Subject: Mobile robot for ultraviolet disinfection

Hello,

We clean shops, offices and hospital wards at night. We need a self-driving robot that passes through the empty rooms and disinfects surfaces with 254 nm ultraviolet light, out to 3 m all round. We expect to take 100 a year.

It has to pass a 700 mm doorway, turn on the spot in a 1.2 m aisle and stay under 1.7 m tall. Two people lift it into a van with a tail lift, so keep it below 100 kg. Top speed is 1.5 m/s on the level. Floors are vinyl, tile and stone, often freshly mopped and never quite flat, with ramps up to 5%. From full speed it must stop within 1.5 m of noticing an obstacle. Our charging points are 24 V. One charge should give 2.2 hours with the lamps lit, at an average draw of 400 W.

The light harms eyes and skin. The lamps must go out when a person, moving or still, comes into view within 5 m, and may only be armed again by hand. Emergency stops should follow ISO 13850.

People will bump into it and lean on it. It must not fall over when pushed near its top with 140 N from behind or 110 N from the side. The body should take 200 N on any side and 300 N pressing down on its top.

Our technicians change lamps and battery on site with hand tools. With a flat battery, staff must still be able to push the robot away.

It will be built by a sheet-metal and machining shop that has no large injection moulds. One or two fitters assemble each robot.

Regards,
Facilities engineering

## Design

**What the rooms and the people ask**

The aisle fixes the plan view, the doorway the width, and the pushes the weight distribution. A 140 N push at the cap, 1,446 mm up, is a moment of 202 N m at the floor; 110 N from the side is 159 N m. Mass therefore belongs low down. I size with 93 kg (912 N), the estimated sum of the parts with 7.7 kg of ballast.

**Turning in the aisle**

Two driven wheels stand at mid-length, with a castor near each corner. The 900 x 600 mm body then turns inside a circle of 2 x √(450² + 300²) = 1,082 mm. Driven wheels 300 mm further back would need only two castors, but the front corners would sweep 1,616 mm and jam in the aisle.

Six wheels on a rigid frame would lose drive in any hollow under the middle pair. Springs on the driven wheels would cure that, but would also limit their grip to the spring force. Instead, a rocking arm on each side joins a driven wheel to a front castor. The chassis stands on the two arm pivots and the two rear castors, so both driven wheels stay loaded; on a twisted floor it is a rear castor that may lift.

The pivot is 120 mm from the wheel axis and 185 mm from the castor swivel, which favours the driven wheels. They carry about 380 N. Rubber buffers end the swing at 3 degrees wheel down and 5 up.

**Light all round, under 1.7 m**

Four 55 W T8 tubes stand round one reflecting aluminium core. They are 894.6 mm long and start 550 mm up, which puts the robot's top at 1,502 mm including screw heads. The 1.2 m size of tube would bring it to about 1.8 m.

The core is an extrusion, since a constant section gives the reflector, two cable ducts and four screw ports at once. Behind each tube, two 21 mm radius arcs meet in a cusp and throw light past the glass instead of back into it. A web keeps lamp voltage apart from signals.

Four M6 screws hold the core to a 9.53 mm flange. The 140 N push gives 140 x 0.916 = 128 N m there. Even if one screw took it all, over a 103 mm lever, it would see 1.2 kN, which is modest for M6.

**Drive and braking**

Each wheel has a bought 200 W brushless gearmotor with a 16:1 planetary gearbox. At 3,670 rpm, a 125 mm wheel gives 1.5 m/s. Accelerating at 0.5 m/s² takes 47 N, the ramp 46 N and rolling about 16 N; 109 x 0.0625 / 2 = 3.4 N m per wheel, against 7.5 rated and 15 peak. The 1 N m brake on the rotor gives 16 N m at the wheel; holding on the ramp takes 912 x 0.05 x 0.0625 / 2 = 1.4.

Braking at 1.1 m/s² takes 1.5² / 2.2 = 1.02 m. With 0.23 m for response, the robot stops in 1.25 m. That asks a grip of about 0.28 from the driven wheels.

The gearbox shaft doesn't carry the wheel. A hollow axle runs in two 6005 bearings, 24 mm between centres, and the wheel's mid-plane is only 8.5 mm outside the outer one. The hub is aluminium with a moulded polyurethane tread.

**A waisted frame and a wide hood**

The frame is welded from laser-cut, folded steel: 2.66 mm walls and 1.9 mm floors. The walls are 320 mm apart over their outer faces at the middle, where the arms pivot, and 184 mm at the ends. The castor wheels sweep to within 102 mm of the centre line, so straight walls would block them. The arms are milled from 20 mm aluminium plate, and the pivot is one turned bar through both walls. The ballast is two 12 mm steel plates, welded to the floors close before and behind the motors.

The hood is folded aluminium, which keeps weight off the top. It holds the inverter and ballasts, and its overhang shades the skirts from direct ultraviolet. The skirts are thermoformed ABS, which needs only a simple tool; the two corner bumpers are printed. The cap is spun, and the foot and collar of the mast are machined.

**People in the room**

Safety laser scanners at two opposite corners look through the 35 mm gap between skirts and hood. Each sees 270 degrees. Their field reaches 1.45 m at full speed.

Four thermal-array detectors under the cap, each with 110 degrees and 6 m of range, see a still person as well as a moving one. Their contacts are in series to the safety controller. A trip latches the lamps off until the reset button is pressed, and 60 s of warning follows.

**Power and leads**

The 24 V, 40 Ah battery holds 960 Wh, or 2.4 h at 400 W. Lamps and their supply take 270 W, electrics 90 and driving 40. A fan blows air through the hood.

The motor leads swing with the arms, so each has a loose bow that ends in a clip on the frame. Power and signals pass to the hood through one deck plug. The mast leads run inside the core, gripped at both ends, with plugs small enough for the 20 mm cable holes in the plates at its ends.

**Building and servicing it**

The frame is welded and coated first. Each arm is built on the bench with motor, wheel and castor, slid onto its journal and kept by a circlip. Electrics, skirts and deck follow, then the hood frame, the mast, the hood's top with its stop buttons, the tubes and the panels.

For a lamp change, four screws free the cap, the upper holders pull off and the tubes lift out. The battery slides out at the rear after the panel and an inner door, four screws each. A long earth lead lets the panel lie on the floor meanwhile. A key switch with its own reserve battery releases the brakes when the main battery is flat.

**Check against the brief**

- Doorway: met, 604 mm over the screw heads for an opening of 700.
- Aisle: met, 1,082 mm turning circle in 1,200.
- Height: met, 1,502 mm, under 1,700.
- Mass: 93 kg by estimate, against a limit of 100; to be weighed.
- Speed and 5% ramp: met on torque, with ramps taken at 0.8 m/s.
- Uneven floors: met for the drive within the arms' swing; a rear castor may lift on a twisted floor.
- Stopping: 1.25 m by calculation; grip on mopped floors to be tested.
- Supply: met, 24 V. Running time: 2.4 h at 400 W from a new battery, so there is little left for ageing. Below 880 Wh, 92% of its capacity, it misses the 2.2 h. That stays open: it takes a larger battery, or the buyer's consent to change it at 92%.
- Disinfection to 3 m: to be tested by measuring dose against driving speed.
- People within 5 m: detector range is 6 m; to be tested in real rooms. Rearming by hand: met.
- Push from behind, 140 N: it stays up, but nods. The rear castors carry about 270 N, so 270 x 0.463 / 1.36 = 92 N lifts them. The body then tilts 2.3 degrees onto the buffers and stands up to about 170 N (912 x 0.267 / 1.446). The nod comes from arms without springs. Whether it may happen is a question for the buyer, not yet answered; if not, weight must move back or the pivots forward.
- Push from the side, 110 N: not shown yet. With castors trailing fore and aft, 912 N x 0.21 m = 192 N m resists 159. With them turned inward the lever falls to about 0.19 m. Without ballast, 837 N x 0.19 m = 159 N m would leave no reserve; the 7.7 kg of steel low at mid-length make it 912 N x 0.19 m = 173 N m. That is only 9% above 159, on an estimated mass and a rounded lever. Both must be worked out from weighed parts, and the push must be tried with the castors turned inward; if it falls short, ballast must be added within the 100 kg.
- 200 N on the sides and 300 N on the top: no tipping, since 200 N at the hood's upper edge gives 200 x 0.585 = 117 N m against 173, and 300 N on its front edge 300 x 0.33 = 99 N m about the pivots against 270 x 0.463 = 125; dents and deflection to be tested.
- Emergency stops: met on height. In the hood's sides they would sit at 495 mm, below the 600 mm of ISO 13850, because the hood ends at 585. A taller hood would fit the height limit, but would raise the mast and worsen the sideways case. Both buttons therefore stand upright in the hood's top, at two opposite corners, with their heads between 602 and 621 mm; the shadow they cast and how they last in the ultraviolet have to be tested. The yellow background that the standard asks for behind the red heads isn't in the model yet; the white top needs a yellow plate under each.
- Lamp and battery change with hand tools: met, though eight screws for a battery is slow.
- Pushing with a flat battery: met, for about 1.3 Ah / 0.6 A = 2 h.
- Large moulds: none needed.
- One or two fitters, 100 robots a year: open until the hours and the heaviest lift are worked out.

**Open points**

Two of the tests above could still change the robot's shape, so they come first:

- the push from the side, with the castors turned inward
- the stop buttons' shadow and their life in the ultraviolet

Two answers from the buyer could change it too: whether the body may nod, and whether the battery may be changed at 92% of its capacity.

design.py (build123d, millimetres) builds the pieces and their assembly, and ends with product, the parts list, where each made piece names the folder of its shop programs. Its other words: bodies: what moves as one, the first standing still; joins: how the copies of a body hold; joints: a tree, each at 0 in the pose drawn; stops: copies that meet at the end of a range; couples: gears, screws, belts and cables; rolls: how it runs on the floor; cables: drawn only; order: each copy with the way it comes from, and how far; show: about six seconds of the product at work; along: threaded on before the wire is fixed; yearly: how many are made in a year; spec: the ratings, loads, sizes and flows of such a product; drives: what moves each axis. Part 1 of 4:

FILE: design.py
"""UV-C disinfection robot: a two-wheel base on bogies and castors, a hood with the lamp supply, and a mast of four tubes. +x is forward, +y left."""
import math
import re

from build123d import *


# ---- Sheet gauges; every bend has an inside radius of one thickness
THIN, THICK, PLATE = 1.9, 2.66, 3.04
CLEAR = {3: 3.4, 4: 4.5, 5: 5.5, 6: 6.6, 10: 11, 12: 13}  # clearance holes
CLINCH = {3: (4.2, 6.3, 1.5), 4: (5.4, 7.9, 2), 6: (8.7, 11, 4)}  # clinch nuts: shank, body, height
LEAD = 0.5  # lead-in chamfer
EDGE_BREAK = 0.3  # on the cut edges that a hand meets, before coating; the solids leave it out

# ---- Hood
BOX_L, BOX_W, BOX_LOW, BOX_TOP = 900, 600, 225, 585
INNER_X, INNER_Y = BOX_L / 2 - THIN, BOX_W / 2 - THIN
TRAY_Z = BOX_TOP - PLATE
RECESS_L, RECESS_W, RECESS_R = 770, 480, 60
SCREW_IN, SCREW_Z = 38, (350, 495)  # panel screws, from the upright corners
TOP_SCREW_X, TOP_SCREW_Z = 366, 549
PANEL_CORNER = 1
PANEL_HOLE = 5  # takes up the welded posts' scatter
CORNER_LEG, CORNER_LOW = 55, 325  # the posts reach up to the top's rim, which rests on them
TIE_LEG, TIE_LOW = 30, BOX_LOW + 2  # below the plate they run on, narrow enough to pass the scanners, and back the panels' corners
PANEL_LIP, PANEL_LIP_SHORT = 14, 90  # each panel's lower edge is folded inward between the scanners' corners
LIP_SHORT, TRAY_LIP, ADAPTER_LIP = 62, 48, 25  # lips stop short of the corners
NICHE_W, NICHE_H, NICHE_DEEP, CONTROL_Z, CONTROL_PITCH = 130, 110, 42, 410, 52  # key and charging socket stay behind the panel's face
SWITCH_POST_W, SWITCH_POST_H, SWITCH_POST_DEEP, SWITCH_WINDOW = 80, 77, 27, 64
SWITCH_Z, FRONT_STOP_Y, LEFT_STOP_X = 395, -170, -330  # a stop at two opposite corners; reset below the front one, brake release below the left one
STOP_PLACES = ((350, FRONT_STOP_Y), (LEFT_STOP_X, 200))  # upright in the hood's top, which brings their heads above 600
CONTROL_D, CONTROL_HOLE, CONTROL_NOTCH, CONTROL_PANEL, CONTROL_BARREL, CONTROL_DEEP, CONTROL_NUT_D = 22, 22.3, (3.2, 12.95), 2, 13, 47, 29  # IEC 60947-5-1 panel hole
STOP_COLLAR, STOP_COLLAR_H, STOP_HEAD, STOP_HEAD_H, STOP_RISE, STOP_TRAVEL, STOP_BLOCK_W, STOP_BLOCK_L, ENTRY = 29.5, 11, 40, 19, 39, 5, 10, 38, 8  # stop button
STOP_BLOCKS = (STOP_BLOCK_W, -STOP_BLOCK_W, 0)  # its contacts: two channels, and the brake release's loop
LOCK_BEZEL, LOCK_RIM, LOCK_FACE, LOCK_TALL, LOCK_DRAWN, LOCK_DEEP, LOCK_TAGS = 30, 9, 19, 42, 45, 34, 11  # key switch
RESET_TRAVEL, KEYWAY = 3, (2.2, 8.2, 6)  # reset button; the slot in the brake release's lock
BRIDGE_L, BRIDGE_W, BRIDGE_SPREAD, BRIDGE_FEET, BRIDGE_OPENING, LEG_WINDOW = 376, 190, 262, 326, 128, 42
FAN_AT, FAN_S, FAN_T, FAN_PITCH, FAN_BORE, FAN_HUB, FILTER_T, GUARD_T = (-230, -243), 80, 25, 71.5, 76, 35, 6, 1.6
VENT_AT, VENT_W, VENT_PITCH = (215, 243), 6, 10
EARTH_X, EARTH_Y, EARTH_Z = 270, 170, 470  # earth studs inside the panels
WELD_STUD_L, WELD_FLANGE, WELD_FLANGE_T, TAG_T, TAG_L, TAG_Z = 8, 5.5, 1, 1, 19, 2.5  # ISO 13918 stud and its ring terminal

# ---- Mast
CORE_R, CORE_WALL, CORE_L, LOBE_R = 55, 2, 905.5, 3
FLUTE_R, FLUTE_OFFSET, CUSP_R = 21, 12, 2  # a flute is two arcs, centred this far to either side of its tube, so that they throw the light past it
PORT_R, PORT_BORE, PORT_THREAD, ROOM_R = 48, 5, 18, 42  # screw ports and hollow of the core
LAMP_R, LAMP_D, LAMP_L, LAMP_CAP = 51, 26, 894.6, 14  # T8 tube at its longest
LAMP_HOLE, CUSP_SLOT, INDEX_R, INDEX_D = 31, 14, 73, 3.5  # clear of a bowed tube's 28; a hole in the cap's floor shows the line of each tube's pins
PIN_PITCH, PIN_D, PIN_L = 12.7, 2.4, 7  # G13 cap
HOLDER_D, HOLDER_H, NECK_D, NECK_L, NECK_FLAT, KEYED_PLAY = 32, 20, 10, 16, 4.2, 0.2
GUIDE_D, GUIDE_L, FUNNEL_D, FUNNEL_L, PIN_SINK, TOP_HOLDER_D = 26.4, 8, 31, 6, 4, 28  # the lower holder centres the tube's cap before the pins land
FLANGE_Z, FLANGE_D, FLANGE_T, FLANGE_PCD, FLANGE_HOLE, WASHER_T = 530, 170, 9.53, 150, 8, 1.6
DOWEL_D, DOWEL_L, DOWEL_HOLE = 6, 16, 6.1  # two dowels place the mast; the bridge is drilled for them after welding, from the corner posts
DUCT_AT, CABLE_BORE, GROMMET_D, GROMMET_LIP = 11, 20, 24, 2.2
MAST_LEAD, MAST_PITCH, EARTH_LEAD = 5, 8, 3  # each lead in the core is gripped at both ends, in a hole of its own
GROMMET_SLIT = 0.4  # the grommets are split, and go round the leads once these are pulled in
LEAD_PLUG_D, LEAD_PLUG_H, LEAD_SPIGOT_D, LEAD_SPIGOT_L, LEAD_FLAT = 10, 8, 8, 6, 3  # the plug at the head of each lead passes the cable bores
TUBE_GROMMET_D, TUBE_GRIP = 34, 0.3
RING_D, RING_H, RING_EDGE, COLLAR_Z = 220, 42, 4, 1000  # foot and collar
RING_WALL, RING_TOP, RING_PLAY, RIB_W, RIB_TIP, RIB_ROOT = 4, 5, 0.5, 14, 57, 7
RING_SCREW_R, RING_THREAD, CLAMP_Z, CLAMP_END = 92, 12, 26, 70
SEAL_T, SEAL_GAP, SEAL_GRIP = 3, 2, 0.8  # closed-cell silicone sponge, squeezed by a third and cut this much tighter than core and tubes
SEAL_SPACER_BORE, SEAL_SPACER_D, SEAL_SPACER_HOLE = 4.3, 8, 7.7  # the ring screws tighten on spacers, which sit tight in the seal and set its squeeze
RING_SEAT, RING_FLOOR_D = PLATE + SEAL_GAP, RING_D - 2 * (RING_WALL + RING_PLAY)
REST_D, REST_L, REST_SUNK = 4, 18, 11  # the collar stops on two pins
CAP_D, CAP_R, CAP_T = 232, 45, 1.52
STANDOFF, STANDOFF_R, STANDOFF_TURN = 60, 66, 20
EYE_R, EYE_D, EYE_L, EYE_FLAT, EYE_HEAD_D, EYE_HEAD_H = 95, 16, 14, 7, 24, 17
EYE_LENS_D, EYE_LENS_L, EYE_DIP = 14, 17, 20  # each 110 degree cone looks outward, from 35 degrees above the level to 75 below
CAP_Z = FLANGE_Z + CORE_L
CAP_H = PLATE + STANDOFF + CAP_T
BRIDGE_Z = FLANGE_Z - FLANGE_T

# ---- Running gear
WHEEL_D, WHEEL_W, TRACK, TREAD_T, TREAD_EDGE = 125, 32, 445, 6, 3
AXLE_Z = WHEEL_D / 2
CASTOR_X, CASTOR_Y, CASTOR_H, TRAIL, STEM_L = 305, 203, 156, 38, 22
STEM_FLATS, STEM_HEX_H, RACE_H = 24, 11, 8  # room for a standard spanner
RACE_Z = CASTOR_H - STEM_HEX_H - 6
PIVOT_X, PIVOT_Z, PIVOT_D, PIVOT_BAR = 120, 85, 20, 25  # low and nearer to the wheel than to the castor, so that the wheel keeps its load under braking
SWING = (-3, 5)  # wheel down, as far as the foot of a 5% ramp asks and no further, since the body nods by as much; wheel up
STOP_R, STOP_TURN, STOP_D, STOP_HOLE, BUFFER_D, BUFFER_L = 65, 42, 14, 29.5, 22, 24  # rubber buffers on a bar through both walls end the swing
(STOP_X, STOP_Z), STOP_HOLE_AT = [(PIVOT_X + STOP_R * math.cos(math.radians(turn)), PIVOT_Z + STOP_R * math.sin(math.radians(turn))) for turn in (STOP_TURN, STOP_TURN + sum(SWING) / 2)]
ARM_Y, ARM_T, ARM_BOSS, ARM_TIP = 166, 20, 38, 24
BLOCK_L, BLOCK_W, BLOCK_H, BLOCK_PITCH, BLOCK_THREAD = 44, 36, 26, 28, 14
BUSH_OD, BUSH_L, BUSH_FLANGE, BUSH_T, SHIM_T, END_PLAY = 23, 15, 30, 1.5, 2, 0.1  # shoulder and groove of one chucking set the play
BOSS_SEAT, BOSS_TIGHT, BOSS_D, BOSS_L = 32, 0.06, 38, 52  # the boss carries a bush at each end, the outer one in line with the wheels' load
CLIP_T, CLIP_SLOT, CLIP_GROOVE = 1.2, 1.3, {20: 19, 25: 23.9}  # DIN 471
MOTOR_D, GEARBOX_L, MOTOR_L, BRAKE_L, ENCODER_L, RATIO = 60, 52, 62, 29, 14, 16
PILOT_D, PILOT_L, GEARBOX_PCD, SHAFT_D, SHAFT_L, KEY_W, KEY_L, KEY_Z = 40, 3, 52, 14, 30, 5, 20, 17  # face of a size 60 planetary gearbox
KEY_SUNK, KEY_SEAT_W, KEYWAY_TO, HEAD_BORE, HEAD_DEEP = 3, 4.98, 9.3, 9.5, 8  # DIN 6885 keyway, P9 in the shaft; counterbores
BEARING_D, BEARING_OD, BEARING_W, BEARING_GAP = 25, 47, 12, 12  # 6005
BEARING_SEAT, HOUSING_BORE = 25.01, 46.99  # k5 and M7
HOUSING_D, HOUSING_SPIGOT, HOUSING_FLANGE, HOUSING_PCD, HOUSING_LIP, LIP_BORE, ARM_THREAD = 55, 2, 8, 65, 2, 41, 12
REGISTER_D, REGISTER_DEEP = HOUSING_D + 0.04, HOUSING_SPIGOT + 0.3  # the arm's register only centres the housing's spigot, so that the flange alone bears
AXLE_IN, SHOULDER_D, SHOULDER_L, AXLE_FLANGE, WEB_T, WHEEL_PCD, DISH_D = 13, 31, 3, 50, 6, 38, 100
ARM_OUT = ARM_Y + ARM_T
JOURNAL_Y, CLIP_Y = ARM_Y - BUSH_T - END_PLAY, ARM_Y + BOSS_L + BUSH_T + END_PLAY + SHIM_T
PIVOT_HALF, STOP_HALF = 226, 188
BEARING_Y = ARM_OUT - HOUSING_SPIGOT
STACK = 2 * BEARING_W + BEARING_GAP
WEB_Y = BEARING_Y + STACK + SHOULDER_L + WEB_T
WHEEL_Y = (TRACK - WHEEL_W) / 2
HUB_D = WHEEL_D - 2 * TREAD_T
OUTLETS = {"motor": (GEARBOX_L + MOTOR_L / 2, 12), "brake": (GEARBOX_L + MOTOR_L + 18, 7), "encoder": (GEARBOX_L + MOTOR_L + BRAKE_L + ENCODER_L / 2, 8)}  # behind the gearbox face, gland
OUTLET_R = 38

# ---- Frame
FLOOR_Z, DECK_Z, FRAME_X, WALL_Y, WAIST_Y, KINK_X = 50, 352, 380, 160, 92, 185
WAIST_X, WALL_TOP, ADAPTER_Z = KINK_X + WALL_Y - WAIST_Y, DECK_Z - THIN, DECK_Z + PLATE
ARCH_W, ARCH_Z, END_WALL_Z = 92, 118, 191
SKID_Z, SKID_FLAT, SKID_RAMP, SKID_FOOT, SKID_W, SKID_PITCH = 22, 25, 80, 105, 324, (186, 240)  # the guard under the motors clears a 20 mm sill
WEIGHT_IN, WEIGHT_OUT, WEIGHT_W, WEIGHT_T, WEIGHT_HOLE = 53, 186, 308, 12, 14  # ballast on the floors, below the leads of router and protector
END_LIP, END_LIP_LOW, COVER_SCREW_Y, COVER_SCREW_Z = 24, 196, 106, (235, 305)  # the walls' ends turn outward, and carry front cover and battery door
WINDOW_L, WINDOW_W, WINDOW_Z = 200, 30, 322  # cable windows
SHELF_Z, SHELF_LIP, END_SHELF_L = 183, 18, 250
BAY_X, BAY_Y, BAY_LIP, BAY_SCREW_X = 183, 225, 18, 193  # a closed bay on each flank, inside the scanner's edge ray, holds the electrics
BAY_VENT, FEED_NOTCH = 7, (4, 10)  # warm air leaves above the bay's cover, high behind the hood's panel; the light strip's lead comes in at its foot
BEAM_W, BEAM_L = 25, 446  # square bar
POST_W, POST_L, POST_X, POST_THREAD = 20, 70, 170, 20  # four M10 for the top module
POST_Y, FOOT_Z = WALL_Y - THICK - POST_W / 2, ADAPTER_Z + PLATE
LOCATOR_X, LOCATOR_HOLE, LOCATOR_SLOT = 360, 16.4, 20  # two more posts hold the deck down; the heads of their screws locate the hood
DECK_EDGE, HATCH_L, HATCH_W = 14, 310, 256  # the base is wired through the hatch
PLUG_X, PLUG_L, PLUG_W, PLUG_PITCH, PLUG_ROWS = 215, 150, 30, 170, 14
BATTERY_L, BATTERY_W, BATTERY_H, BATTERY_PLAY, STRAP_X, STRAP_W, STRAP_FOOT = 335, 176, 130, 1.2, -80, 30, 28  # the pack slides out at the rear, under the hood's frame
GRIP_W, GRIP_H, GRIP_DEEP, GRIP_BAR, GRIP_Z = 110, 50, 34, 14, 90  # its sunk handles
PAD_S, PAD_T, PAD_GAP, PAD_Y, PAD_Z, DOOR_LIP = 40, 6, 4.5, 50, 35, 22  # the door squeezes the foam on its tail by a quarter, and keeps it in its socket
DOCK_L, DOCK_W, DOCK_T, DOCK_PITCH, DOCK_BODY, DOCK_NOSE, DOCK_Z, BULKHEAD_H = 140, 40, 8, 126, (104, 26), 10, 40, 72  # the battery's socket
BATTERY_X, BATTERY_Z = BATTERY_L / 2 + PAD_GAP - FRAME_X, END_WALL_Z + THIN
BULKHEAD_X, STRAP_Z, STRAP_SCREW_Y = BATTERY_X + BATTERY_L / 2 + DOCK_T, BATTERY_Z + BATTERY_H + BATTERY_PLAY, BATTERY_W / 2 + 19
SHELF_WINDOW_X, SHELF_WINDOW = -260, (170, 130)  # the way to the units on the rear floor
ISOLATOR_Z, ISOLATOR_S, ISOLATOR_DEEP, ISOLATOR_PITCH, ISOLATOR_STUDS, ISOLATOR_WINDOW = 285, 66, 34, 52, 32, 70  # turned by hand through the front panel
ISOLATOR_BOSS, ISOLATOR_RIM, KNOB_D, KNOB_T, KNOB_W, KNOB_TALL = 50, 10, 46, 24, 12, 54
RAIL_X, RAIL_H, P_CLIP_T, P_CLIP_W, P_CLIP_BEND, P_CLIP_LEGS, P_CLIP_REACH, P_CLIP_Z = 154, 26, 1.2, 10, 1, 2.6, 8, 178
SCANNER_X, SCANNER_Y, SCANNER_LOW, HOOD_D = 392, 236, 168, 94
HOOD_H, SCANNER_TOP, SCANNER_W, SCANNER_BACK, SCANNER_PCD, SCANNER_PLUG = 62, 320, 102, 55, 56, (-61, 0, 280)
# Each scanner is screwed against three hollow jack screws, which two nuts each lock in its support: 2 degrees each way, 0.17 for an eighth of a turn.
# Its beam lies at z = 206, 13 above the light strip and 19 below the hood
JACK_GAP, JACK_D, JACK_BORE, JACK_L = 7, 10, 6, 18
SUPPORT_Z = SCANNER_TOP + JACK_GAP
SUPPORT_X, CORNER_X = 330, 345  # ribs of the scanner and corner supports
CAMERA_Y, CAMERA_Z, CAMERA_W, CAMERA_H, CAMERA_PITCH, LENS_W, LENS_H = 42, 92, 22, 44, 54, 16, 38
AERIAL_D, AERIAL_H, AERIAL_STUD, AERIAL_STUD_L, AERIAL_Z = 40, 12, 10, 12, 92  # outside the steel, behind the plastic end skirts

# ---- Skirts
BAND_LOW, BAND_TOP, BAND_X, BAND_Y, BUMPER_R = 160, 190, 420, 272, 80
SKIRT_SHEET, SKIRT_T, SKIRT_EDGE, DRAFT, COVE_Z = 3, 2.25, 5.5, 3, (120, 148)  # the sheet, and what forming leaves of it
# half lengths of the band and of the apron's foot and head, arch radius; rim, apron and band from the middle of the robot
SIDE_SKIRT = (339, 172, 197, 40, 228, 250, BAND_Y)
END_SKIRT = (186, 96, 112, 30, FRAME_X + 2, 404, BAND_X)
SKIRT_SCREW_Z, SIDE_SCREWS, END_SCREWS = 172.5, (-130, 0, 130), (-112, 112)
NOTCH_Y, WHEEL_NOTCH, FORK_NOTCH = 244, (-72, 72), (270, 333)  # ways for the drive wheel and for the lifted castor's fork
BUMPER_WALL, BUMPER_IN, BUMPER_SCREW_R, BUMPER_TURNS = 6, 46, 58, (-20, -62)
BUMPER_AT = (BAND_X - BUMPER_R, BUMPER_R - BAND_Y)
STRIP_L, STRIP_W, STRIP_H, STRIP_FEED = 620, 14, 4, -62

# ---- Boards and bought electrics
BOARD_L, BOARD_W, BOARD_T, BOARD_HOLES, BOARD_POST, BOARD_POST_D = 100, 70, 1.6, (90, 60), 10, 4.2
EAR, EAR_T, EAR_SPREAD, SOCKET_L, SOCKET_D, PLUG_H = 13, 3, 60, 8, 10, 16
BEND, SLACK = 3.4, 15  # radius of a lead's bends, in diameters; the bow that a bogie's swing draws on

X, Y, Z = Vector(1, 0, 0), Vector(0, 1, 0), Vector(0, 0, 1)
UP, DOWN = (Align.CENTER, Align.CENTER, Align.MIN), (Align.CENTER, Align.CENTER, Align.MAX)
SIDES = (1, -1)  # left, right
HALVES = (Rot(0, 0, 0), Rot(0, 0, 180))  # the frame repeats by half a turn
QUARTERS = [Rot(0, 0, 90 * k) for k in range(4)]


def at(point, way=Z, across=None):
    """A place whose z points along way."""
    way = Vector(way)
    return Location(Plane(Vector(point), across or (X if abs(way.X) < 0.5 else Y), way))


def circle(r, count, start=0):
    return [(r * math.cos(math.radians(start + 360 * k / count)), r * math.sin(math.radians(start + 360 * k / count))) for k in range(count)]


def grid(a, b):
    return [(i * a / 2, j * b / 2) for j in SIDES for i in SIDES]


def on_wall(side, x, z):
    return at((x, side * WALL_Y, z), Y * side, X * -side)


def on_axle(side, y):
    return at((0, side * y, AXLE_Z), Y * side, Z)


def on_pivot(side, y):
    return at((PIVOT_X, side * y, PIVOT_Z), Y * side, Z)


# Units in their cases: size, place, and the sockets on the case's +y face in rows.
CONTACTOR = (44, 62, 52)
BALLAST = (260, 40, 30)
ROUTER_X = 300  # the reserve battery takes the same holes in the rear floor
STOP_WAYS = ["stop 1 in", "stop 1 out", "stop 2 in", "stop 2 out"]
CONTACTOR_WAYS, PAIR_WAYS = [["in", "out"], ["coil", "mirror"]], ["coil 1", "mirror 1", "coil 2", "mirror 2"]
LAMP_WAYS = ["enable 1", "enable 2", "feedback"]
UNITS = {
    "Motor controller-1": ((110, 80, 44), on_wall(1, -110, 230), [["plus", "minus", "left motor", "right motor"], ["link", "logic", "counts", "halt"]]),
    "Contactor-1": (CONTACTOR, on_wall(1, 66, 225), CONTACTOR_WAYS),
    "Contactor-2": (CONTACTOR, on_wall(1, 3, 225), CONTACTOR_WAYS),
    "Fuse block-1": ((52, 66, 60), on_wall(1, 140, 225), [["plus", "minus"], ["charge in", "charge out"], ["lamps", "lamp return"], ["electronics", "return", "drives"]]),
    "Computer-1": ((120, 84, 50), on_wall(-1, -106, 230), [["motors", "battery", "module", "router"], ["left camera", "right camera", "power", "safety"]]),
    "Safety controller-1": ((64, 80, 58), on_wall(-1, 13, 230), [[*STOP_WAYS, "reset"], [*PAIR_WAYS, "released"], ["left encoder", "right encoder", "counts", "halt", "board"],
                                                                 [*LAMP_WAYS, "presence"], ["link", "rear scanner", "front scanner", "power"]]),
    "Router-1": ((90, 70, 30), at((ROUTER_X, 0, FLOOR_Z + THIN), Z, Y), [["power", "link", "front aerial", "rear aerial"]]),
    "Reserve battery-1": ((90, 70, 55), at((-ROUTER_X, 0, FLOOR_Z + THIN), Z, Y), [["board"]]),
    "Protector-1": ((90, 50, 36), at((-215, 0, FLOOR_Z + THIN), Z, -Y), [["in", "out"]]),
    "Inverter-1": ((200, 120, 64), at((-290, 0, ADAPTER_Z), Z, -Y), [["left ballast", "earth", "right ballast"], ["plus", "minus"]]),
    "Ballast-1": (BALLAST, at((0, 200, ADAPTER_Z), Z, -X), [["low 1", "high 1", "high 2", "low 2", "mains"]]),
    "Ballast-2": (BALLAST, at((0, -200, ADAPTER_Z), Z, X), [["low 1", "high 1", "high 2", "low 2", "mains"]]),
    "Contactor-3": (CONTACTOR, at((300, -150, ADAPTER_Z), Z, Y), CONTACTOR_WAYS),
    "Contactor-4": (CONTACTOR, at((300, -232, ADAPTER_Z), Z, Y), CONTACTOR_WAYS),
    "Lamp relay-1": ((80, 60, 26), at((305, 20, ADAPTER_Z), Z, -X), [[*PAIR_WAYS, "board"], LAMP_WAYS]),
    "Earth bar-1": ((96, 20, 16), at((-290, 210, ADAPTER_Z), Z, -X), [["head", "front", "right", "inverter", "left", "tray", "rear", "plate"]]),
}
# Boards stand on clinched standoffs; their sockets, with the place of each on the board.
BOARDS = {
    "Power board-1": (on_wall(-1, 118, 235) * Pos(0, 0, BOARD_POST - THICK), {
        "in": (-28, 25), "computer": (-9, 25), "safety": (9, 25), "module": (28, 25), "router": (42, 0), "control": (-42, 0), "logic": (42, 15), "reserve": (-42, -16),
        "release out": (42, -20), "release in": (42, -10), "left brake": (-28, -27), "right brake": (-10, -27), "left strip": (10, -27), "right strip": (28, -27)}),
    "Lamp board-1": (at((300, 150, DECK_Z + BOARD_POST)), {
        "in": (-28, -27), "link": (-10, -27), "relay": (10, -27), "fan": (28, -27), "presence": (42, -14),
        "detector 1": (-28, 27), "detector 2": (-10, 27), "detector 3": (10, 27), "detector 4": (28, 27)}),
}
PLUG_WAYS = [[*STOP_WAYS, "enable 1", "reset", "released", "release out", "key in", "key out"], ["plus", "minus", "charge", "supply", "link", "release in", "feedback", "presence", "enable 2"]]
BATTERY_WAYS = ["key in", "key out", "link", "charge", "minus", "plus"]


def spread(names, width):
    return {name: width * ((k + 0.5) / len(names) - 0.5) for k, name in enumerate(names)}


def sockets(unit):
    (l, w, h), _, rows = UNITS[unit]
    return {name: (x, w / 2, h * (k + 0.5) / len(rows)) for k, row in enumerate(rows) for name, x in spread(row, l).items()}


def plug_ways():
    return {name: (s * PLUG_ROWS / 2, y) for s, row in zip((-1, 1), PLUG_WAYS) for name, y in spread(row, PLUG_L).items()}


def ears(size):
    """Two screws, towards opposite corners."""
    return [(s * (size[0] / 2 + EAR / 2), s * min(size[1] - EAR, EAR_SPREAD) / 2) for s in SIDES]


UNIT_SCREWS = {unit: [place * Pos(x, y, EAR_T) for x, y in ears(size)] for unit, (size, place, _) in UNITS.items()}
BASE_UNITS, HOOD_UNITS = list(UNITS)[:9], list(UNITS)[9:]  # screwed to clinch nuts in the steel frame; on pressed studs in the aluminium plate
STUDS = [(p.position.X, p.position.Y) for unit in HOOD_UNITS for p in UNIT_SCREWS[unit]]
# Each motor, encoder and brake lead is held at the end of its bow by a P-clip on a face of the clip rail: the lead's size, and the clip's place.
P_CLIPS = [(d, at((RAIL_X - THICK * (face < 0), s * (ARM_Y - OUTLETS[name][0]), P_CLIP_Z), X * face, Y * s)) for name, d, face in (("motor", 7, 1), ("encoder", 4, 1), ("brake", 4, -1)) for s in SIDES]
CLIP_STUDS = [place * Pos(d / 2 + P_CLIP_REACH, 0) for d, place in P_CLIPS]
BOARD_SCREWS = {board: [place * Pos(x, y, BOARD_T) for x, y in grid(*BOARD_HOLES)] for board, (place, _) in BOARDS.items()}
LAMPS, PORTS = circle(LAMP_R, 4, 45), circle(PORT_R, 4)
TUBES, EYES = [turn * Rot(0, 0, 45) * Pos(LAMP_R, 0) for turn in QUARTERS], [turn * Pos(EYE_R, 0) for turn in QUARTERS]  # x points outward
FLUTES = [(tube * Pos(0, s * FLUTE_OFFSET)).position for tube in TUBES for s in SIDES]
DUCTS = [(-DUCT_AT, -DUCT_AT), (DUCT_AT, DUCT_AT)]  # for the lamps' leads; for the detectors' leads and the earth
STANDOFFS, RING_SCREWS = circle(STANDOFF_R, 4, STANDOFF_TURN), circle(RING_SCREW_R, 4)
RESTS = [at((s * (CORE_R - REST_SUNK), 0, COLLAR_Z - REST_D / 2 - FLANGE_Z), X * s) for s in SIDES]  # the floors of their holes, in the core
FLANGE_SCREWS, DOWELS = circle(FLANGE_PCD / 2, 4), circle(FLANGE_PCD / 2, 2, 45)
POSTS, LOCATORS = grid(2 * POST_X, 2 * POST_Y), [(s * LOCATOR_X, -s * (WAIST_Y + POST_W / 2)) for s in SIDES]
GEARBOX_SCREWS, HOUSING_SCREWS, WHEEL_SCREWS = circle(GEARBOX_PCD / 2, 4, 45), circle(HOUSING_PCD / 2, 4), circle(WHEEL_PCD / 2, 4, 45)
SCANNER_SCREWS = circle(SCANNER_PCD / 2, 3, 60)
SKID_SCREWS, ISOLATOR_SCREWS = grid(*SKID_PITCH), grid(ISOLATOR_PITCH, ISOLATOR_PITCH)
BAY_SCREWS, COVER_SCREWS = [[(s * across, z) for z in COVER_SCREW_Z for s in SIDES] for across in (BAY_SCREW_X, COVER_SCREW_Y)]
BUMPER_SCREWS = [(BUMPER_AT[0] + x, BUMPER_AT[1] + y) for turn in BUMPER_TURNS for x, y in circle(BUMPER_SCREW_R, 1, turn)]
FAN_SCREWS = [(FAN_AT[0] + x, FAN_AT[1] + y) for x, y in grid(FAN_PITCH, FAN_PITCH)]
SCANNER = Pos(SCANNER_X, SCANNER_Y) * Rot(0, 0, 45)
BAY_GROMMET = ((SCANNER * Pos(SCANNER_PLUG)).position.Y, WINDOW_Z)  # in line with the scanner's plug and the wall's window
BLOCK_Z = CASTOR_H + BLOCK_H - ARM_TIP / 2  # the screws between arm and castor block


def outline(corners):
    """A face through (x, y) corners; a third number rounds that corner."""
    points, cuts, edges = [Vector(c[0], c[1]) for c in corners], [], []
    for k, corner in enumerate(corners):
        p, r = points[k], corner[2] if len(corner) > 2 else 0
        a, b = (points[k - 1] - p).normalized(), (points[(k + 1) % len(points)] - p).normalized()
        half = math.radians(a.get_angle(b)) / 2
        cuts.append((p + a * (r / math.tan(half)), p + (a + b).normalized() * (r / math.sin(half) - r) if r else None, p + b * (r / math.tan(half))))
    for (a, middle, b), following in zip(cuts, cuts[1:] + cuts[:1]):
        if middle is not None:
            edges.append(Edge.make_three_point_arc(a, middle, b))
        if (following[0] - b).length > 1e-6:
            edges.append(Edge.make_line(b, following[0]))
    face = Face(Wire(edges))
    return face if face.normal_at().Z > 0 else -face


def bent(points, t):
    """The section of a bent sheet: the points follow one face, and the metal lies to their left."""
    points = [Vector(p) for p in points]
    ways = [(b - a).normalized() for a, b in zip(points, points[1:])]
    lefts = [Vector(-w.Y, w.X) for w in ways]
    near, far = [(points[0], 0)], [(points[0] + lefts[0] * t, 0)]
    for p, u, v in zip(points[1:], lefts, lefts[1:]):
        outside = u.cross(v).Z > 0
        near.append((p, 2 * t if outside else t))
        far.append((p + (u + v) * (t / (1 + u.dot(v))), t if outside else 2 * t))
    ends = [(points[-1], 0), (points[-1] + lefts[-1] * t, 0)]
    return outline([(p.X, p.Y, r) for p, r in near + ends + far[::-1]])


def holes(d, points, way=Z, depth=None):
    """Holes through a sheet at these points, or blind ones of this depth along way."""
    with Locations(*[at(p, way) for p in points]):
        Cylinder(d / 2, depth or 30, align=UP if depth else Align.CENTER, mode=Mode.SUBTRACT)


def flatted(d, flat, play=0):
    """A circle with a flat on its +x side: a keyed neck, or with play its hole."""
    with BuildSketch() as section:
        Circle(d / 2 + play)
        with Locations((flat + play, 0)):
            Rectangle(d, d, align=(Align.MIN, Align.CENTER), mode=Mode.SUBTRACT)
    return section.sketch


def turned(profile):
    """A solid of revolution about z from (radius, z) corners."""
    with BuildPart() as part:
        with BuildSketch(Plane.XZ):
            add(outline(profile))
        revolve(axis=Axis.Z)
    return part.part


def sleeve(bore, d, length, edge=0.3):
    a, b = bore / 2, d / 2
    return [(b - edge, 0), (b, edge), (b, length - edge), (b - edge, length), (a + edge, length), (a, length - edge), (a, edge), (a + edge, 0)]


# ================================================================ Frame: welded steel sheet
WALL_HALF = [(KINK_X, WALL_Y), (WAIST_X, WAIST_Y), (FRAME_X, WAIST_Y)]  # a wall's outer face, in plan
SKID_HALF = [(SKID_FLAT, SKID_Z), (SKID_RAMP, FLOOR_Z - THIN), (SKID_FOOT, FLOOR_Z - THIN)]  # the motor guard's underside


def side_wall(side):
    y = side * WALL_Y
    with BuildPart() as wall:
        with BuildSketch(Plane.XY.offset(FLOOR_Z)):
            add(bent([(side * x, side * v) for x, v in WALL_HALF[::-1] + [(-x, v) for x, v in WALL_HALF]], THICK))
        extrude(amount=WALL_TOP - FLOOR_Z)
        for end in SIDES:  # a lip at each end, above a relief
            with Locations((end * FRAME_X, side * WAIST_Y, END_LIP_LOW - THICK)):
                Box(6 * THICK, END_LIP, DECK_Z, align=UP, mode=Mode.SUBTRACT)
            lip = [(FRAME_X - THICK, WAIST_Y + END_LIP), (FRAME_X - THICK, WAIST_Y), (FRAME_X - 4 * THICK, WAIST_Y)]
            with BuildSketch(Plane.XY.offset(END_LIP_LOW)):
                add(bent([(end * x, side * v) for x, v in lip[::end * side]], THICK))
            extrude(amount=WALL_TOP - END_LIP_LOW)
            holes(CLINCH[4][0], [(end * FRAME_X, side * COVER_SCREW_Y, z) for z in COVER_SCREW_Z], X)
        with BuildSketch(Plane.XZ):
            with Locations((0, FLOOR_Z)):  # the motor swings in this arch
                RectangleRounded(ARCH_W, 2 * (ARCH_Z - FLOOR_Z), THICK)
            with Locations((0, WINDOW_Z)):
                SlotOverall(WINDOW_L, WINDOW_W)
            with Locations((-CASTOR_X, CASTOR_H + BEAM_W / 2 - 0.25)):  # the wall rests on the castor beam
                Rectangle(BEAM_W + 0.5, BEAM_W + 0.5)
        extrude(amount=BOX_W / 2, both=True, mode=Mode.SUBTRACT)
        holes(PIVOT_BAR + 0.3, [(PIVOT_X, y, PIVOT_Z)], Y)
        holes(STOP_D + 0.3, [(STOP_X, y, STOP_Z)], Y)
        holes(CLINCH[4][0], [p.position for unit in BASE_UNITS for p in UNIT_SCREWS[unit] if abs(p.position.Y - y) < 5], Y)
        if side < 0:
            holes(BOARD_POST_D, [p.position for p in BOARD_SCREWS["Power board-1"]], Y)
    return wall.part


def make_left_wall():
    return side_wall(1)


def make_right_wall():
    return side_wall(-1)


def between_walls(start, end=1):
    """The plan of the room between the walls, from this far off the middle out to the front or the rear end."""
    wide, narrow, shift = WALL_Y - THICK, WAIST_Y - THICK, THICK * math.tan(math.radians(22.5))
    half = [(start, wide), (KINK_X - shift, wide, THICK), (WAIST_X - shift, narrow, 2 * THICK), (FRAME_X, narrow)]
    return outline([(end * c[0], s * c[1], *c[2:]) for s in SIDES for c in half[::s]])


def make_floor():
    """One half of the floor, with its end wall."""
    with BuildPart() as floor:
        with BuildSketch(Plane.XZ):
            add(bent([(0, FLOOR_Z), (FRAME_X, FLOOR_Z), (FRAME_X, END_WALL_Z)], THIN))
        extrude(amount=WALL_Y - THICK, both=True)
        with BuildSketch():
            add(between_walls(ARCH_W / 2 + THICK))
        extrude(amount=DECK_Z, mode=Mode.INTERSECT)
        holes(CLINCH[6][0], [(x, y, FLOOR_Z) for x, y in SKID_SCREWS if x > 0])
        holes(CLINCH[4][0], [p.position for p in UNIT_SCREWS["Router-1"]] + [(HALVES[1] * p).position for p in UNIT_SCREWS["Protector-1"]])
        holes(14, [(FRAME_X, s * CAMERA_Y, CAMERA_Z) for s in SIDES], X)  # camera plugs; air holes at the rear
        holes(AERIAL_STUD + 0.4, [(FRAME_X, 0, AERIAL_Z)], X)
        holes(CLINCH[3][0], [(FRAME_X, y, CAMERA_Z + z) for y, z in grid(2 * CAMERA_Y, CAMERA_PITCH)], X)
    return floor.part


def make_weight_plate():
    """Ballast, welded to one half of the floor; its holes clear the motor guard's nuts."""
    with BuildPart() as plate:
        with BuildSketch(Plane.XY.offset(FLOOR_Z + THIN)):
            with Locations(((WEIGHT_IN + WEIGHT_OUT) / 2, 0)):
                RectangleRounded(WEIGHT_OUT - WEIGHT_IN, WEIGHT_W, 5)
        extrude(amount=WEIGHT_T)
        holes(WEIGHT_HOLE, [(x, y, FLOOR_Z) for x, y in SKID_SCREWS if x > 0])
    return plate.part


def make_motor_arch():
    x = ARCH_W / 2
    with BuildPart() as arch:
        with BuildSketch(Plane.XZ):
            add(bent([(-x, FLOOR_Z), (-x, ARCH_Z), (x, ARCH_Z), (x, FLOOR_Z)], THICK))
        extrude(amount=WALL_Y - THICK, both=True)
        with BuildSketch(Plane.XY.offset(ARCH_Z)):
            SlotOverall(WINDOW_L, WINDOW_W, rotation=90)
        extrude(amount=THICK, mode=Mode.SUBTRACT)
    return arch.part


def make_motor_guard():
    """A steel keel under both gearmotors, with a ramp each way; they swing clear of it."""
    with BuildPart() as guard:
        with BuildSketch(Plane.XZ):
            add(bent([(-x, z) for x, z in SKID_HALF[::-1]] + SKID_HALF, THIN))
        extrude(amount=SKID_W / 2, both=True)
        holes(CLEAR[6], [(*p, FLOOR_Z) for p in SKID_SCREWS])
    return guard.part


def make_battery_shelf():
    """The battery slides on it, between the walls, up to the socket on its bulkhead."""
    x = BULKHEAD_X + THIN
    with BuildPart() as shelf:
        with BuildSketch(Plane.XZ):
            add(bent([(-FRAME_X, END_WALL_Z), (x, END_WALL_Z), (x, END_WALL_Z + BULKHEAD_H)], THIN))
        extrude(amount=WALL_Y - THICK, both=True)
        with BuildSketch():
            add(between_walls(0, -1))
            with Locations((SHELF_WINDOW_X, 0)):
                RectangleRounded(*SHELF_WINDOW, 10, mode=Mode.SUBTRACT)
        extrude(amount=DECK_Z, mode=Mode.INTERSECT)
        with BuildSketch(Plane.YZ.offset(BULKHEAD_X)):
            with Locations((0, BATTERY_Z + DOCK_Z)):
                RectangleRounded(DOCK_BODY[0] + 1, DOCK_BODY[1] + 1, 2)
        extrude(amount=THIN, mode=Mode.SUBTRACT)
        holes(CLEAR[4], [(BULKHEAD_X, s * DOCK_PITCH / 2, BATTERY_Z + DOCK_Z) for s in SIDES], X)
        holes(CLINCH[4][0], [(STRAP_X, s * STRAP_SCREW_Y, BATTERY_Z) for s in SIDES])
    return shelf.part


def make_battery_strap():
    """A hoop that leads the battery's nose to its socket and keeps it down."""
    y, top = BATTERY_W / 2 + BATTERY_PLAY, STRAP_Z
    with BuildPart() as strap:
        with BuildSketch(Plane.YZ):
            add(bent([(-y - STRAP_FOOT, BATTERY_Z), (-y, BATTERY_Z), (-y, top), (y, top), (y, BATTERY_Z), (y + STRAP_FOOT, BATTERY_Z)], THIN))
        extrude(amount=STRAP_W / 2, both=True)
        holes(CLEAR[4], [(0, s * STRAP_SCREW_Y, BATTERY_Z) for s in SIDES])
    return strap.part


def make_battery_door():
    """Lies on its inner face; y is the height above the floor. Its lip keeps the battery's tail down."""
    top = STRAP_Z + THIN
    with BuildPart() as door:
        with BuildSketch():
            with Locations((0, END_WALL_Z)):
                RectangleRounded(2 * (WAIST_Y + END_LIP), top - 3 * THIN - END_WALL_Z, 3, align=(Align.CENTER, Align.MIN))
        extrude(amount=THIN)
        with BuildSketch(Plane.YZ):
            add(bent([(top, THIN - DOOR_LIP), (top, THIN), (top - 4 * THIN, THIN)], THIN))
        extrude(amount=BATTERY_W / 2, both=True)
        holes(CLEAR[4], COVER_SCREWS)
    return door.part


def make_front_cover():
    """Closes the frame's front end and carries the battery isolator; it lies like the battery door."""
    with BuildPart() as cover:
        with BuildSketch():
            with Locations((0, END_WALL_Z)):
                RectangleRounded(2 * (WAIST_Y + END_LIP), WALL_TOP - END_WALL_Z, 3, align=(Align.CENTER, Align.MIN))
        extrude(amount=THIN)
        holes(ISOLATOR_BOSS + 1, [(0, ISOLATOR_Z)])
        holes(CLEAR[4], COVER_SCREWS + [(x, ISOLATOR_Z + y) for x, y in ISOLATOR_SCREWS])
    return cover.part


def make_clip_rail():
    with BuildPart() as rail:
        with BuildSketch(Plane.YZ.offset(RAIL_X)):
            with Locations((0, P_CLIP_Z)):
                Rectangle(2 * (WALL_Y - THICK), RAIL_H)
        extrude(amount=-THICK)
        holes(4, [place.position for place in CLIP_STUDS], X)
    return rail.part


def make_castor_beam():
    with BuildPart() as beam:
        Box(BEAM_W, BEAM_L, BEAM_W, align=UP)
        holes(12, [(0, s * CASTOR_Y) for s in SIDES], Z, BEAM_W)
    return beam.part


def make_stop_bar():
    r = STOP_D / 2
    half = [(r, STOP_HALF - LEAD), (r - LEAD, STOP_HALF), (0, STOP_HALF)]
    return turned(half + [(x, -z) for x, z in half[::-1]])


def skirt_shelf(root, band, length, screws):
    """An angle along x that reaches out to the inside of a skirt's band."""
    y = band - SKIRT_T
    with BuildPart() as shelf:
        with BuildSketch(Plane.YZ):
            add(bent([(y, SHELF_Z - SHELF_LIP), (y, SHELF_Z), (root, SHELF_Z)], THIN))
        extrude(amount=length / 2, both=True)
        holes(CLINCH[4][0], [(x, y, SKIRT_SCREW_Z) for x in screws], Y)
    return shelf.part


def make_side_shelf():
    """Floor and ends of a side bay; the ends' lips take the cover's screws."""
    low = SHELF_Z - THIN
    with BuildPart() as shelf:
        add(skirt_shelf(WALL_Y, BAND_Y, 2 * (BAY_X - 3 * THIN), SIDE_SCREWS))
        for s in SIDES:
            end = [(BAY_X - 4 * THIN, low), (BAY_X, low), (BAY_X, WALL_TOP)]
            with BuildSketch(Plane.XZ.offset(-WALL_Y)):
                add(bent([(s * x, z) for x, z in end[::s]], THIN))
            extrude(amount=WALL_Y - BAY_Y + 3 * THIN)
            lip = [(BAY_X + BAY_LIP, BAY_Y), (BAY_X - THIN, BAY_Y), (BAY_X - THIN, BAY_Y - 4 * THIN)]
            with BuildSketch(Plane.XY.offset(WALL_TOP)):
                add(bent([(s * x, y) for x, y in lip[::s]], THIN))
            extrude(amount=low + 3 * THIN - WALL_TOP)
        holes(CLINCH[4][0], [(x, BAY_Y, z) for x, z in BAY_SCREWS], Y)
        holes(CABLE_BORE, [(BAY_X, *BAY_GROMMET)], X)  # for the scanner's lead and its plug
    return shelf.part


def make_bay_cover():
    """Its foot stands behind the skirt's rim, which sheds splashes outward."""
    with BuildPart() as cover:
        with BuildSketch(Plane.XZ.offset(-BAY_Y)):
            with Locations((0, SHELF_Z + 1)):
                RectangleRounded(2 * (BAY_X + BAY_LIP), DECK_Z - BAY_VENT - SHELF_Z - 1, 3, align=(Align.CENTER, Align.MIN))
            with Locations((STRIP_FEED, SHELF_Z + 1)):
                SlotOverall(2 * FEED_NOTCH[1], FEED_NOTCH[0], rotation=90, mode=Mode.SUBTRACT)
        extrude(amount=-THIN)
        holes(CLEAR[4], [(x, BAY_Y, z) for x, z in BAY_SCREWS], Y)
    return cover.part


def make_end_shelf():
    return skirt_shelf(FRAME_X, BAND_X, END_SHELF_L, END_SCREWS)


def make_scanner_support():
    root, reach, edge = SUPPORT_X + 2 * THICK, 42, FRAME_X - 3 * THICK
    with BuildPart() as support:
        with BuildSketch(Plane.XY.offset(SUPPORT_Z)):
            add(outline([(root, WAIST_Y), (edge, WAIST_Y), (edge, 140, 30), (SCANNER_X + reach, 205, 30),
                         (SCANNER_X + reach, SCANNER_Y + reach, reach), (root, SCANNER_Y + reach, 15)]))
        extrude(amount=THICK)
        with BuildSketch(Plane.XZ.offset(-WAIST_Y)):  # rib
            add(bent([(SUPPORT_X, WALL_TOP - 2), (SUPPORT_X, SUPPORT_Z), (root + 1, SUPPORT_Z)], THICK))
        extrude(amount=WAIST_Y - SCANNER_Y)
        holes(CLEAR[JACK_D], [(SCANNER * Pos(x, y, SUPPORT_Z)).position for x, y in SCANNER_SCREWS])
    return support.part


def make_corner_support():
    root, r = CORNER_X + 2 * THICK, BUMPER_R - BUMPER_WALL - 4
    with BuildPart() as support:
        with BuildSketch(Plane.XY.offset(SHELF_Z)):
            with Locations(BUMPER_AT):
                Circle(r)
            with Locations((root, BUMPER_AT[1])):
                Rectangle(r, r, align=(Align.MIN, Align.MAX), mode=Mode.INTERSECT)
                Rectangle(FRAME_X - root, -BUMPER_AT[1] - WAIST_Y, align=Align.MIN)
        extrude(amount=-THICK)
        with BuildSketch(Plane.XZ.offset(WAIST_Y)):  # rib
            add(bent([(root + 1, SHELF_Z), (CORNER_X, SHELF_Z), (CORNER_X, SHELF_Z - 20)], THICK))
        extrude(amount=155)
        holes(CLINCH[4][0], [(x, y, SHELF_Z) for x, y in BUMPER_SCREWS])
    return support.part


def make_deck_post():
    with BuildPart() as post:
        Box(POST_W, POST_W, POST_L, align=DOWN)
        holes(10, [(0, 0, 0)], -Z, POST_THREAD)
        holes(8.5, [(0, 0, 0)], -Z, POST_THREAD + 5)
    return post.part


def make_deck():
    quarter = [(FRAME_X, WAIST_Y + END_LIP, 5), (WAIST_X, WAIST_Y + END_LIP, 30), (KINK_X + END_LIP - DECK_EDGE, WALL_Y + DECK_EDGE, 30)]
    with BuildPart() as deck:
        with BuildSketch():
            add(outline([(i * x, j * y, r) for i, j in ((1, 1), (-1, 1), (-1, -1), (1, -1)) for x, y, r in quarter[::i * j]]))
            with Locations((PLUG_X, 0)):
                RectangleRounded(PLUG_W + 1, PLUG_L + 1, 1, mode=Mode.SUBTRACT)
            RectangleRounded(HATCH_L, HATCH_W, 10, mode=Mode.SUBTRACT)
        extrude(amount=THIN)
        holes(CLEAR[10], POSTS + LOCATORS)
        holes(CLINCH[4][0], [(PLUG_X, s * PLUG_PITCH / 2) for s in SIDES])
    return deck.part


# ================================================================ Bogies and wheels
def arm_outline():
    """The arm seen from the side, about the drive axle: boss, pivot, stop, and the tip above the castor."""
    top, tip = CASTOR_H + BLOCK_H - AXLE_Z, CASTOR_X + BLOCK_L / 2
    b = ARM_BOSS
    return outline([(-b, -b, b), (10, -b, b), (140, -2, 60), (258, top - ARM_TIP, 25), (tip, top - ARM_TIP, 4), (tip, top, 4), (240, top, 60), (-b, 28, b)])


def arm(side):
    """Lies on its inner face. +y is up on the right arm, down on the left one."""
    def up(x, z):
        return (x, -side * (z - AXLE_Z))
    with BuildPart() as part:
        with BuildSketch():
            add(arm_outline() if side < 0 else -arm_outline().mirror(Plane.XZ))
        extrude(amount=ARM_T)
        holes(PILOT_D, [(0, 0)], Z, ARM_T)
        holes(REGISTER_D, [(0, 0, ARM_T)], -Z, REGISTER_DEEP)
        holes(BOSS_SEAT, [up(PIVOT_X, PIVOT_Z)], Z, ARM_T)
        for d, z, centre in ((PILOT_D, 0, (0, 0)), (REGISTER_D, ARM_T, (0, 0)), (BOSS_SEAT, ARM_T, up(PIVOT_X, PIVOT_Z))):
            chamfer([e for e in part.edges().filter_by(GeomType.CIRCLE) if abs(e.radius - d / 2) < 1e-3 and (e.arc_center - Vector(*centre, z)).length < 1e-3], LEAD)
        holes(STOP_HOLE, [up(*STOP_HOLE_AT)], Z, ARM_T)
        holes(CLEAR[5], GEARBOX_SCREWS, Z, ARM_T)
        holes(HEAD_BORE, [(x, y, ARM_T) for x, y in GEARBOX_SCREWS], -Z, HEAD_DEEP)
        holes(4.2, HOUSING_SCREWS, Z, ARM_T)
        holes(5, [(x, y, ARM_T) for x, y in HOUSING_SCREWS], -Z, ARM_THREAD)
        holes(CLEAR[6], [up(CASTOR_X + s * BLOCK_PITCH / 2, BLOCK_Z) for s in SIDES], Z, ARM_T)
    return part.part


def make_left_arm():
    return arm(1)


def make_right_arm():
    return arm(-1)


def make_castor_block():
    """About the castor's stem; its -y face lies on the arm."""
    back = ARM_OUT - CASTOR_Y
    with BuildPart() as block:
        with BuildSketch():
            add(outline([(-BLOCK_L / 2, back), (BLOCK_L / 2, back), (BLOCK_L / 2, back + BLOCK_W, 8), (-BLOCK_L / 2, back + BLOCK_W, 8)]))
        extrude(amount=BLOCK_H)
        holes(12, [(0, 0)], Z, BLOCK_H)
        screws = [(s * BLOCK_PITCH / 2, back, BLOCK_Z - CASTOR_H) for s in SIDES]
        holes(6, screws, Y, BLOCK_THREAD)
        holes(5, screws, Y, BLOCK_THREAD + 4)
    return block.part


BOSS_SPIGOT = BOSS_SEAT + BOSS_TIGHT
BOSS_OUTSIDE = [(BOSS_SPIGOT / 2 - LEAD, 0), (BOSS_SPIGOT / 2, LEAD), (BOSS_SPIGOT / 2, ARM_T), (BOSS_D / 2, ARM_T), (BOSS_D / 2, BOSS_L - LEAD), (BOSS_D / 2 - LEAD, BOSS_L)]


def make_pivot_boss():
    """Pressed into the arm from outside, up to its shoulder."""
    r = BUSH_OD / 2
    return turned(BOSS_OUTSIDE + [(r + LEAD, BOSS_L), (r, BOSS_L - LEAD), (r, LEAD), (r + LEAD, 0)])


JOURNAL = [(PIVOT_D / 2 - LEAD, PIVOT_HALF), (PIVOT_D / 2, PIVOT_HALF - LEAD), (PIVOT_D / 2, JOURNAL_Y), (PIVOT_BAR / 2, JOURNAL_Y)]


def make_pivot_shaft():
    """Welded through both walls, so that nothing has to line up with it."""
    r, groove = PIVOT_D / 2, CLIP_GROOVE[PIVOT_D] / 2
    half = [(0, PIVOT_HALF), *JOURNAL[:2], (r, CLIP_Y + CLIP_SLOT), (groove, CLIP_Y + CLIP_SLOT), (groove, CLIP_Y), (r, CLIP_Y), *JOURNAL[2:]]
    return turned(half + [(x, -z) for x, z in half[::-1]])


HOUSING_L = STACK + HOUSING_LIP

HOUSING_OUTSIDE = [(HOUSING_D / 2 - LEAD, 0), (HOUSING_D / 2, LEAD), (HOUSING_D / 2, HOUSING_SPIGOT), (ARM_BOSS, HOUSING_SPIGOT), (ARM_BOSS, HOUSING_SPIGOT + HOUSING_FLANGE),
                   (HOUSING_D / 2, HOUSING_SPIGOT + HOUSING_FLANGE), (HOUSING_D / 2, HOUSING_L - LEAD), (HOUSING_D / 2 - LEAD, HOUSING_L)]
HOUSING_INSIDE = [(HOUSING_BORE / 2 + LEAD, 0), (HOUSING_BORE / 2, LEAD), (HOUSING_BORE / 2, STACK), (LIP_BORE / 2, STACK), (LIP_BORE / 2, HOUSING_L)]


def make_bearing_housing():
    with BuildPart() as housing:
        add(turned(HOUSING_OUTSIDE + HOUSING_INSIDE[::-1]))
        holes(CLEAR[5], HOUSING_SCREWS, Z, HOUSING_L)
    return housing.part


INNER_SPACER, OUTER_SPACER = (BEARING_D + 0.2, SHOULDER_D, BEARING_GAP), (LIP_BORE, BEARING_OD - 0.2, BEARING_GAP)


def make_inner_spacer():
    return turned(sleeve(*INNER_SPACER))


def make_outer_spacer():
    return turned(sleeve(*OUTER_SPACER))


AXLE_FACE = STACK + SHOULDER_L + WEB_T  # the wheel's seat; z = 0 is the inner bearing's inner face
AXLE_BORE = SHAFT_D + 0.03
AXLE_INNER = [(BEARING_SEAT / 2 - LEAD, -AXLE_IN), (BEARING_SEAT / 2, LEAD - AXLE_IN), (BEARING_SEAT / 2, STACK), (SHOULDER_D / 2, STACK), (SHOULDER_D / 2, STACK + SHOULDER_L), (AXLE_FLANGE / 2, STACK + SHOULDER_L)]
AXLE_OUTER = [(AXLE_FLANGE / 2, AXLE_FACE), (BEARING_D / 2 - 0.02, AXLE_FACE), (BEARING_D / 2 - 0.02, AXLE_FACE + WEB_T - LEAD), (BEARING_D / 2 - 0.02 - LEAD, AXLE_FACE + WEB_T)]


def make_axle():
    r = AXLE_BORE / 2
    with BuildPart() as axle:
        add(turned(AXLE_INNER + AXLE_OUTER + [(r, AXLE_FACE + WEB_T), (r, LEAD - AXLE_IN), (r + LEAD, -AXLE_IN)]))
        with BuildSketch():  # circlip groove
            Circle(BEARING_D)
            Circle(CLIP_GROOVE[BEARING_D] / 2, mode=Mode.SUBTRACT)
        extrude(amount=-CLIP_SLOT, mode=Mode.SUBTRACT)
        Box(KEYWAY_TO, KEY_W, 4 * AXLE_FACE, align=(Align.MIN, Align.CENTER, Align.CENTER), mode=Mode.SUBTRACT)
        holes(5, [(x, y, AXLE_FACE) for x, y in WHEEL_SCREWS], -Z, WEB_T)
    return axle.part


WEB_Z = WEB_Y - WHEEL_Y
HUB_INNER = [(DISH_D / 2, 0), (DISH_D / 2, WEB_Z, 1.2), (BEARING_D / 2 + LEAD, WEB_Z), (BEARING_D / 2, WEB_Z + LEAD), (BEARING_D / 2, WEB_Z + WEB_T)]
HUB_OUTER = [(DISH_D / 2, WEB_Z + WEB_T, 1.2), (DISH_D / 2, WHEEL_W)]


def make_wheel_hub():
    with BuildPart() as hub:
        add(turned(HUB_INNER + HUB_OUTER + [(HUB_D / 2, WHEEL_W), (HUB_D / 2, 0)]))
        holes(CLEAR[5], WHEEL_SCREWS, Z, WHEEL_W)
    return hub.part


CROWN = 0.5  # the tread falls away from its middle, which is the mould's parting


def make_tread():
    r = WHEEL_D / 2
    return turned([(HUB_D / 2, 0), (r - CROWN, 0, TREAD_EDGE), (r, WHEEL_W / 2), (r - CROWN, WHEEL_W, TREAD_EDGE), (HUB_D / 2, WHEEL_W)])


def make_wheel_ring():
    with BuildPart() as ring:
        with BuildSketch():
            Circle(AXLE_FLANGE / 2 + 3)
            Circle(SHAFT_D / 2 + 4, mode=Mode.SUBTRACT)
        extrude(amount=THICK)
        holes(CLEAR[5], WHEEL_SCREWS)
    return ring.part


# ================================================================ Skirts: formed over a raised tool along +y
def skirt_body(sizes, wall=0):
    """The solid inside a skirt's outer face, or with wall inside its inner face."""
    half, foot, head, arch, rim, apron, band = sizes
    side = [(foot - wall, FLOOR_Z + wall, 10 - wall), (head - wall, BAND_LOW + wall, arch + wall), (half - wall, BAND_LOW + wall, 8 - wall), (half - wall, BAND_TOP - wall, 8 - wall)]
    lift = wall * math.tan(math.atan2(band - apron, COVE_Z[1] - COVE_Z[0]) / 2)
    with BuildPart() as body:
        with BuildSketch(Plane.XZ.offset(-rim)):
            add(outline(side + [(-x, z, r) for x, z, r in side[::-1]]))
        extrude(amount=rim - band - 10, taper=DRAFT)
        with BuildSketch(Plane.YZ):
            add(outline([(rim - 5, 0), (apron - wall, 0), (apron - wall, COVE_Z[0] + lift, 30 + wall), (band - wall, COVE_Z[1] + lift, 12 - wall), (band - wall, BOX_LOW), (rim - 5, BOX_LOW)]))
        extrude(amount=BOX_L, both=True, mode=Mode.INTERSECT)
        front = [e for f in body.faces() if f.normal_at().Y > 0.5 for e in f.edges()]
        fillet([e for e in front if sum(e.is_same(other) for other in front) == 1], SKIRT_EDGE - wall)
    return body.part


def skirt(sizes, screws):
    with BuildPart() as shell:
        add(skirt_body(sizes))
        add(skirt_body(sizes, SKIRT_T), mode=Mode.SUBTRACT)
        holes(CLEAR[4], [(x, sizes[-1], SKIRT_SCREW_Z) for x in screws], Y)
    return shell.part


def notch(start, end):
    return outline([(start, NOTCH_Y - 40), (end, NOTCH_Y - 40), (end, NOTCH_Y, 6), (start, NOTCH_Y, 6)])


def fork_notches():
    return [notch(*sorted(s * x for x in FORK_NOTCH)) for s in SIDES]


def make_side_skirt():
    with BuildPart() as shell:
        add(skirt(SIDE_SKIRT, SIDE_SCREWS))
        with BuildSketch(Plane.XY.offset(FLOOR_Z)):
            add(notch(*WHEEL_NOTCH))
        extrude(amount=10, both=True, mode=Mode.SUBTRACT)
        with BuildSketch(Plane.XY.offset(BAND_LOW)):
            add(fork_notches())
        extrude(amount=10, both=True, mode=Mode.SUBTRACT)
    return shell.part


def make_rear_skirt():
    return skirt(END_SKIRT, END_SCREWS)


def camera_windows():
    corners = [grid(LENS_W + 2, LENS_H + 2)[k] for k in (0, 1, 3, 2)]
    return [at((s * CAMERA_Y, END_SKIRT[5], CAMERA_Z - 2), Y) * outline([(x, y, LENS_W / 2 + 1) for x, y in corners]) for s in SIDES]


def make_front_skirt():
    with BuildPart() as shell:
        add(skirt(END_SKIRT, END_SCREWS))
        for window in camera_windows():
            extrude(window, amount=5, both=True, mode=Mode.SUBTRACT)
    return shell.part


def make_bumper():
    """A quarter ring between the side band and the end band, about the centre of its arc."""
    r = BUMPER_R
    section = outline([(BUMPER_IN, BAND_TOP), (r - 2, BAND_TOP), (r, BAND_TOP - 2), (r, BAND_LOW, 4), (r - BUMPER_WALL, BAND_LOW), (r - BUMPER_WALL, SHELF_Z, 2), (BUMPER_IN, SHELF_Z)])
    with BuildPart() as bumper:
        with BuildSketch(Plane.XZ) as cut:
            add(section)
        revolve(axis=-Axis.Z, revolution_arc=90)
        extrude(cut.sketch, amount=-BUMPER_AT[1] - END_SKIRT[0] - 1, dir=Y)
        holes(CLEAR[4], [(x - BUMPER_AT[0], y - BUMPER_AT[1], BAND_TOP) for x, y in BUMPER_SCREWS])
    return bumper.part


# ================================================================ Hood
def lips(top, drop, t):
    """Folds four lips down from a sheet, out to the inside of the panels."""
    for plane, out, half in ((Plane.YZ, INNER_Y, BOX_L / 2), (Plane.XZ, INNER_X, BOX_W / 2)):
        for s in SIDES:
            points = [(s * out, top - drop), (s * out, top), (s * (out - 4 * t), top)]
            extrude(plane * bent(points[::s], t), amount=half - LIP_SHORT, both=True)


def make_adapter_plate():
    x, y = INNER_X - PLATE, INNER_Y - PLATE
    relief, ear = 2 * PLATE, 22
    quarter = [(x - relief, y - ear, 2), (x, y - ear), (x, y, PLATE), (x - ear, y), (x - ear, y - relief, 2)]
    corners = [(i * c[0], j * c[1], *c[2:]) for i, j in ((1, 1), (-1, 1), (-1, -1), (1, -1)) for c in quarter[::i * j]]
    with BuildPart() as plate:
        with BuildSketch(Plane.XY.offset(DECK_Z)):
            add(outline(corners))
            with Locations((PLUG_X, 0)):
                RectangleRounded(PLUG_W + 20, PLUG_PITCH + 30, 8, mode=Mode.SUBTRACT)
            for centre, count, length in ((FAN_AT, 7, 56), (VENT_AT, 12, 64)):  # air comes in at the fan and leaves at the far corner
                with Locations(centre):
                    with GridLocations(VENT_PITCH, 0, count, 1):
                        SlotOverall(length, VENT_W, rotation=90, mode=Mode.SUBTRACT)
            with Locations(LOCATORS[0]):
                Circle(LOCATOR_HOLE / 2, mode=Mode.SUBTRACT)
            with Locations(LOCATORS[1]):
                SlotOverall(LOCATOR_SLOT, LOCATOR_HOLE, mode=Mode.SUBTRACT)
        extrude(amount=PLATE)
        lips(ADAPTER_Z, ADAPTER_LIP, PLATE)
        holes(CLEAR[10], [(*p, DECK_Z) for p in POSTS])
        holes(4, [(*p, DECK_Z) for p in STUDS])
        holes(CLINCH[4][0], [(*p, DECK_Z) for p in FAN_SCREWS])
        holes(BOARD_POST_D, [p.position for p in BOARD_SCREWS["Lamp board-1"]])
    return plate.part
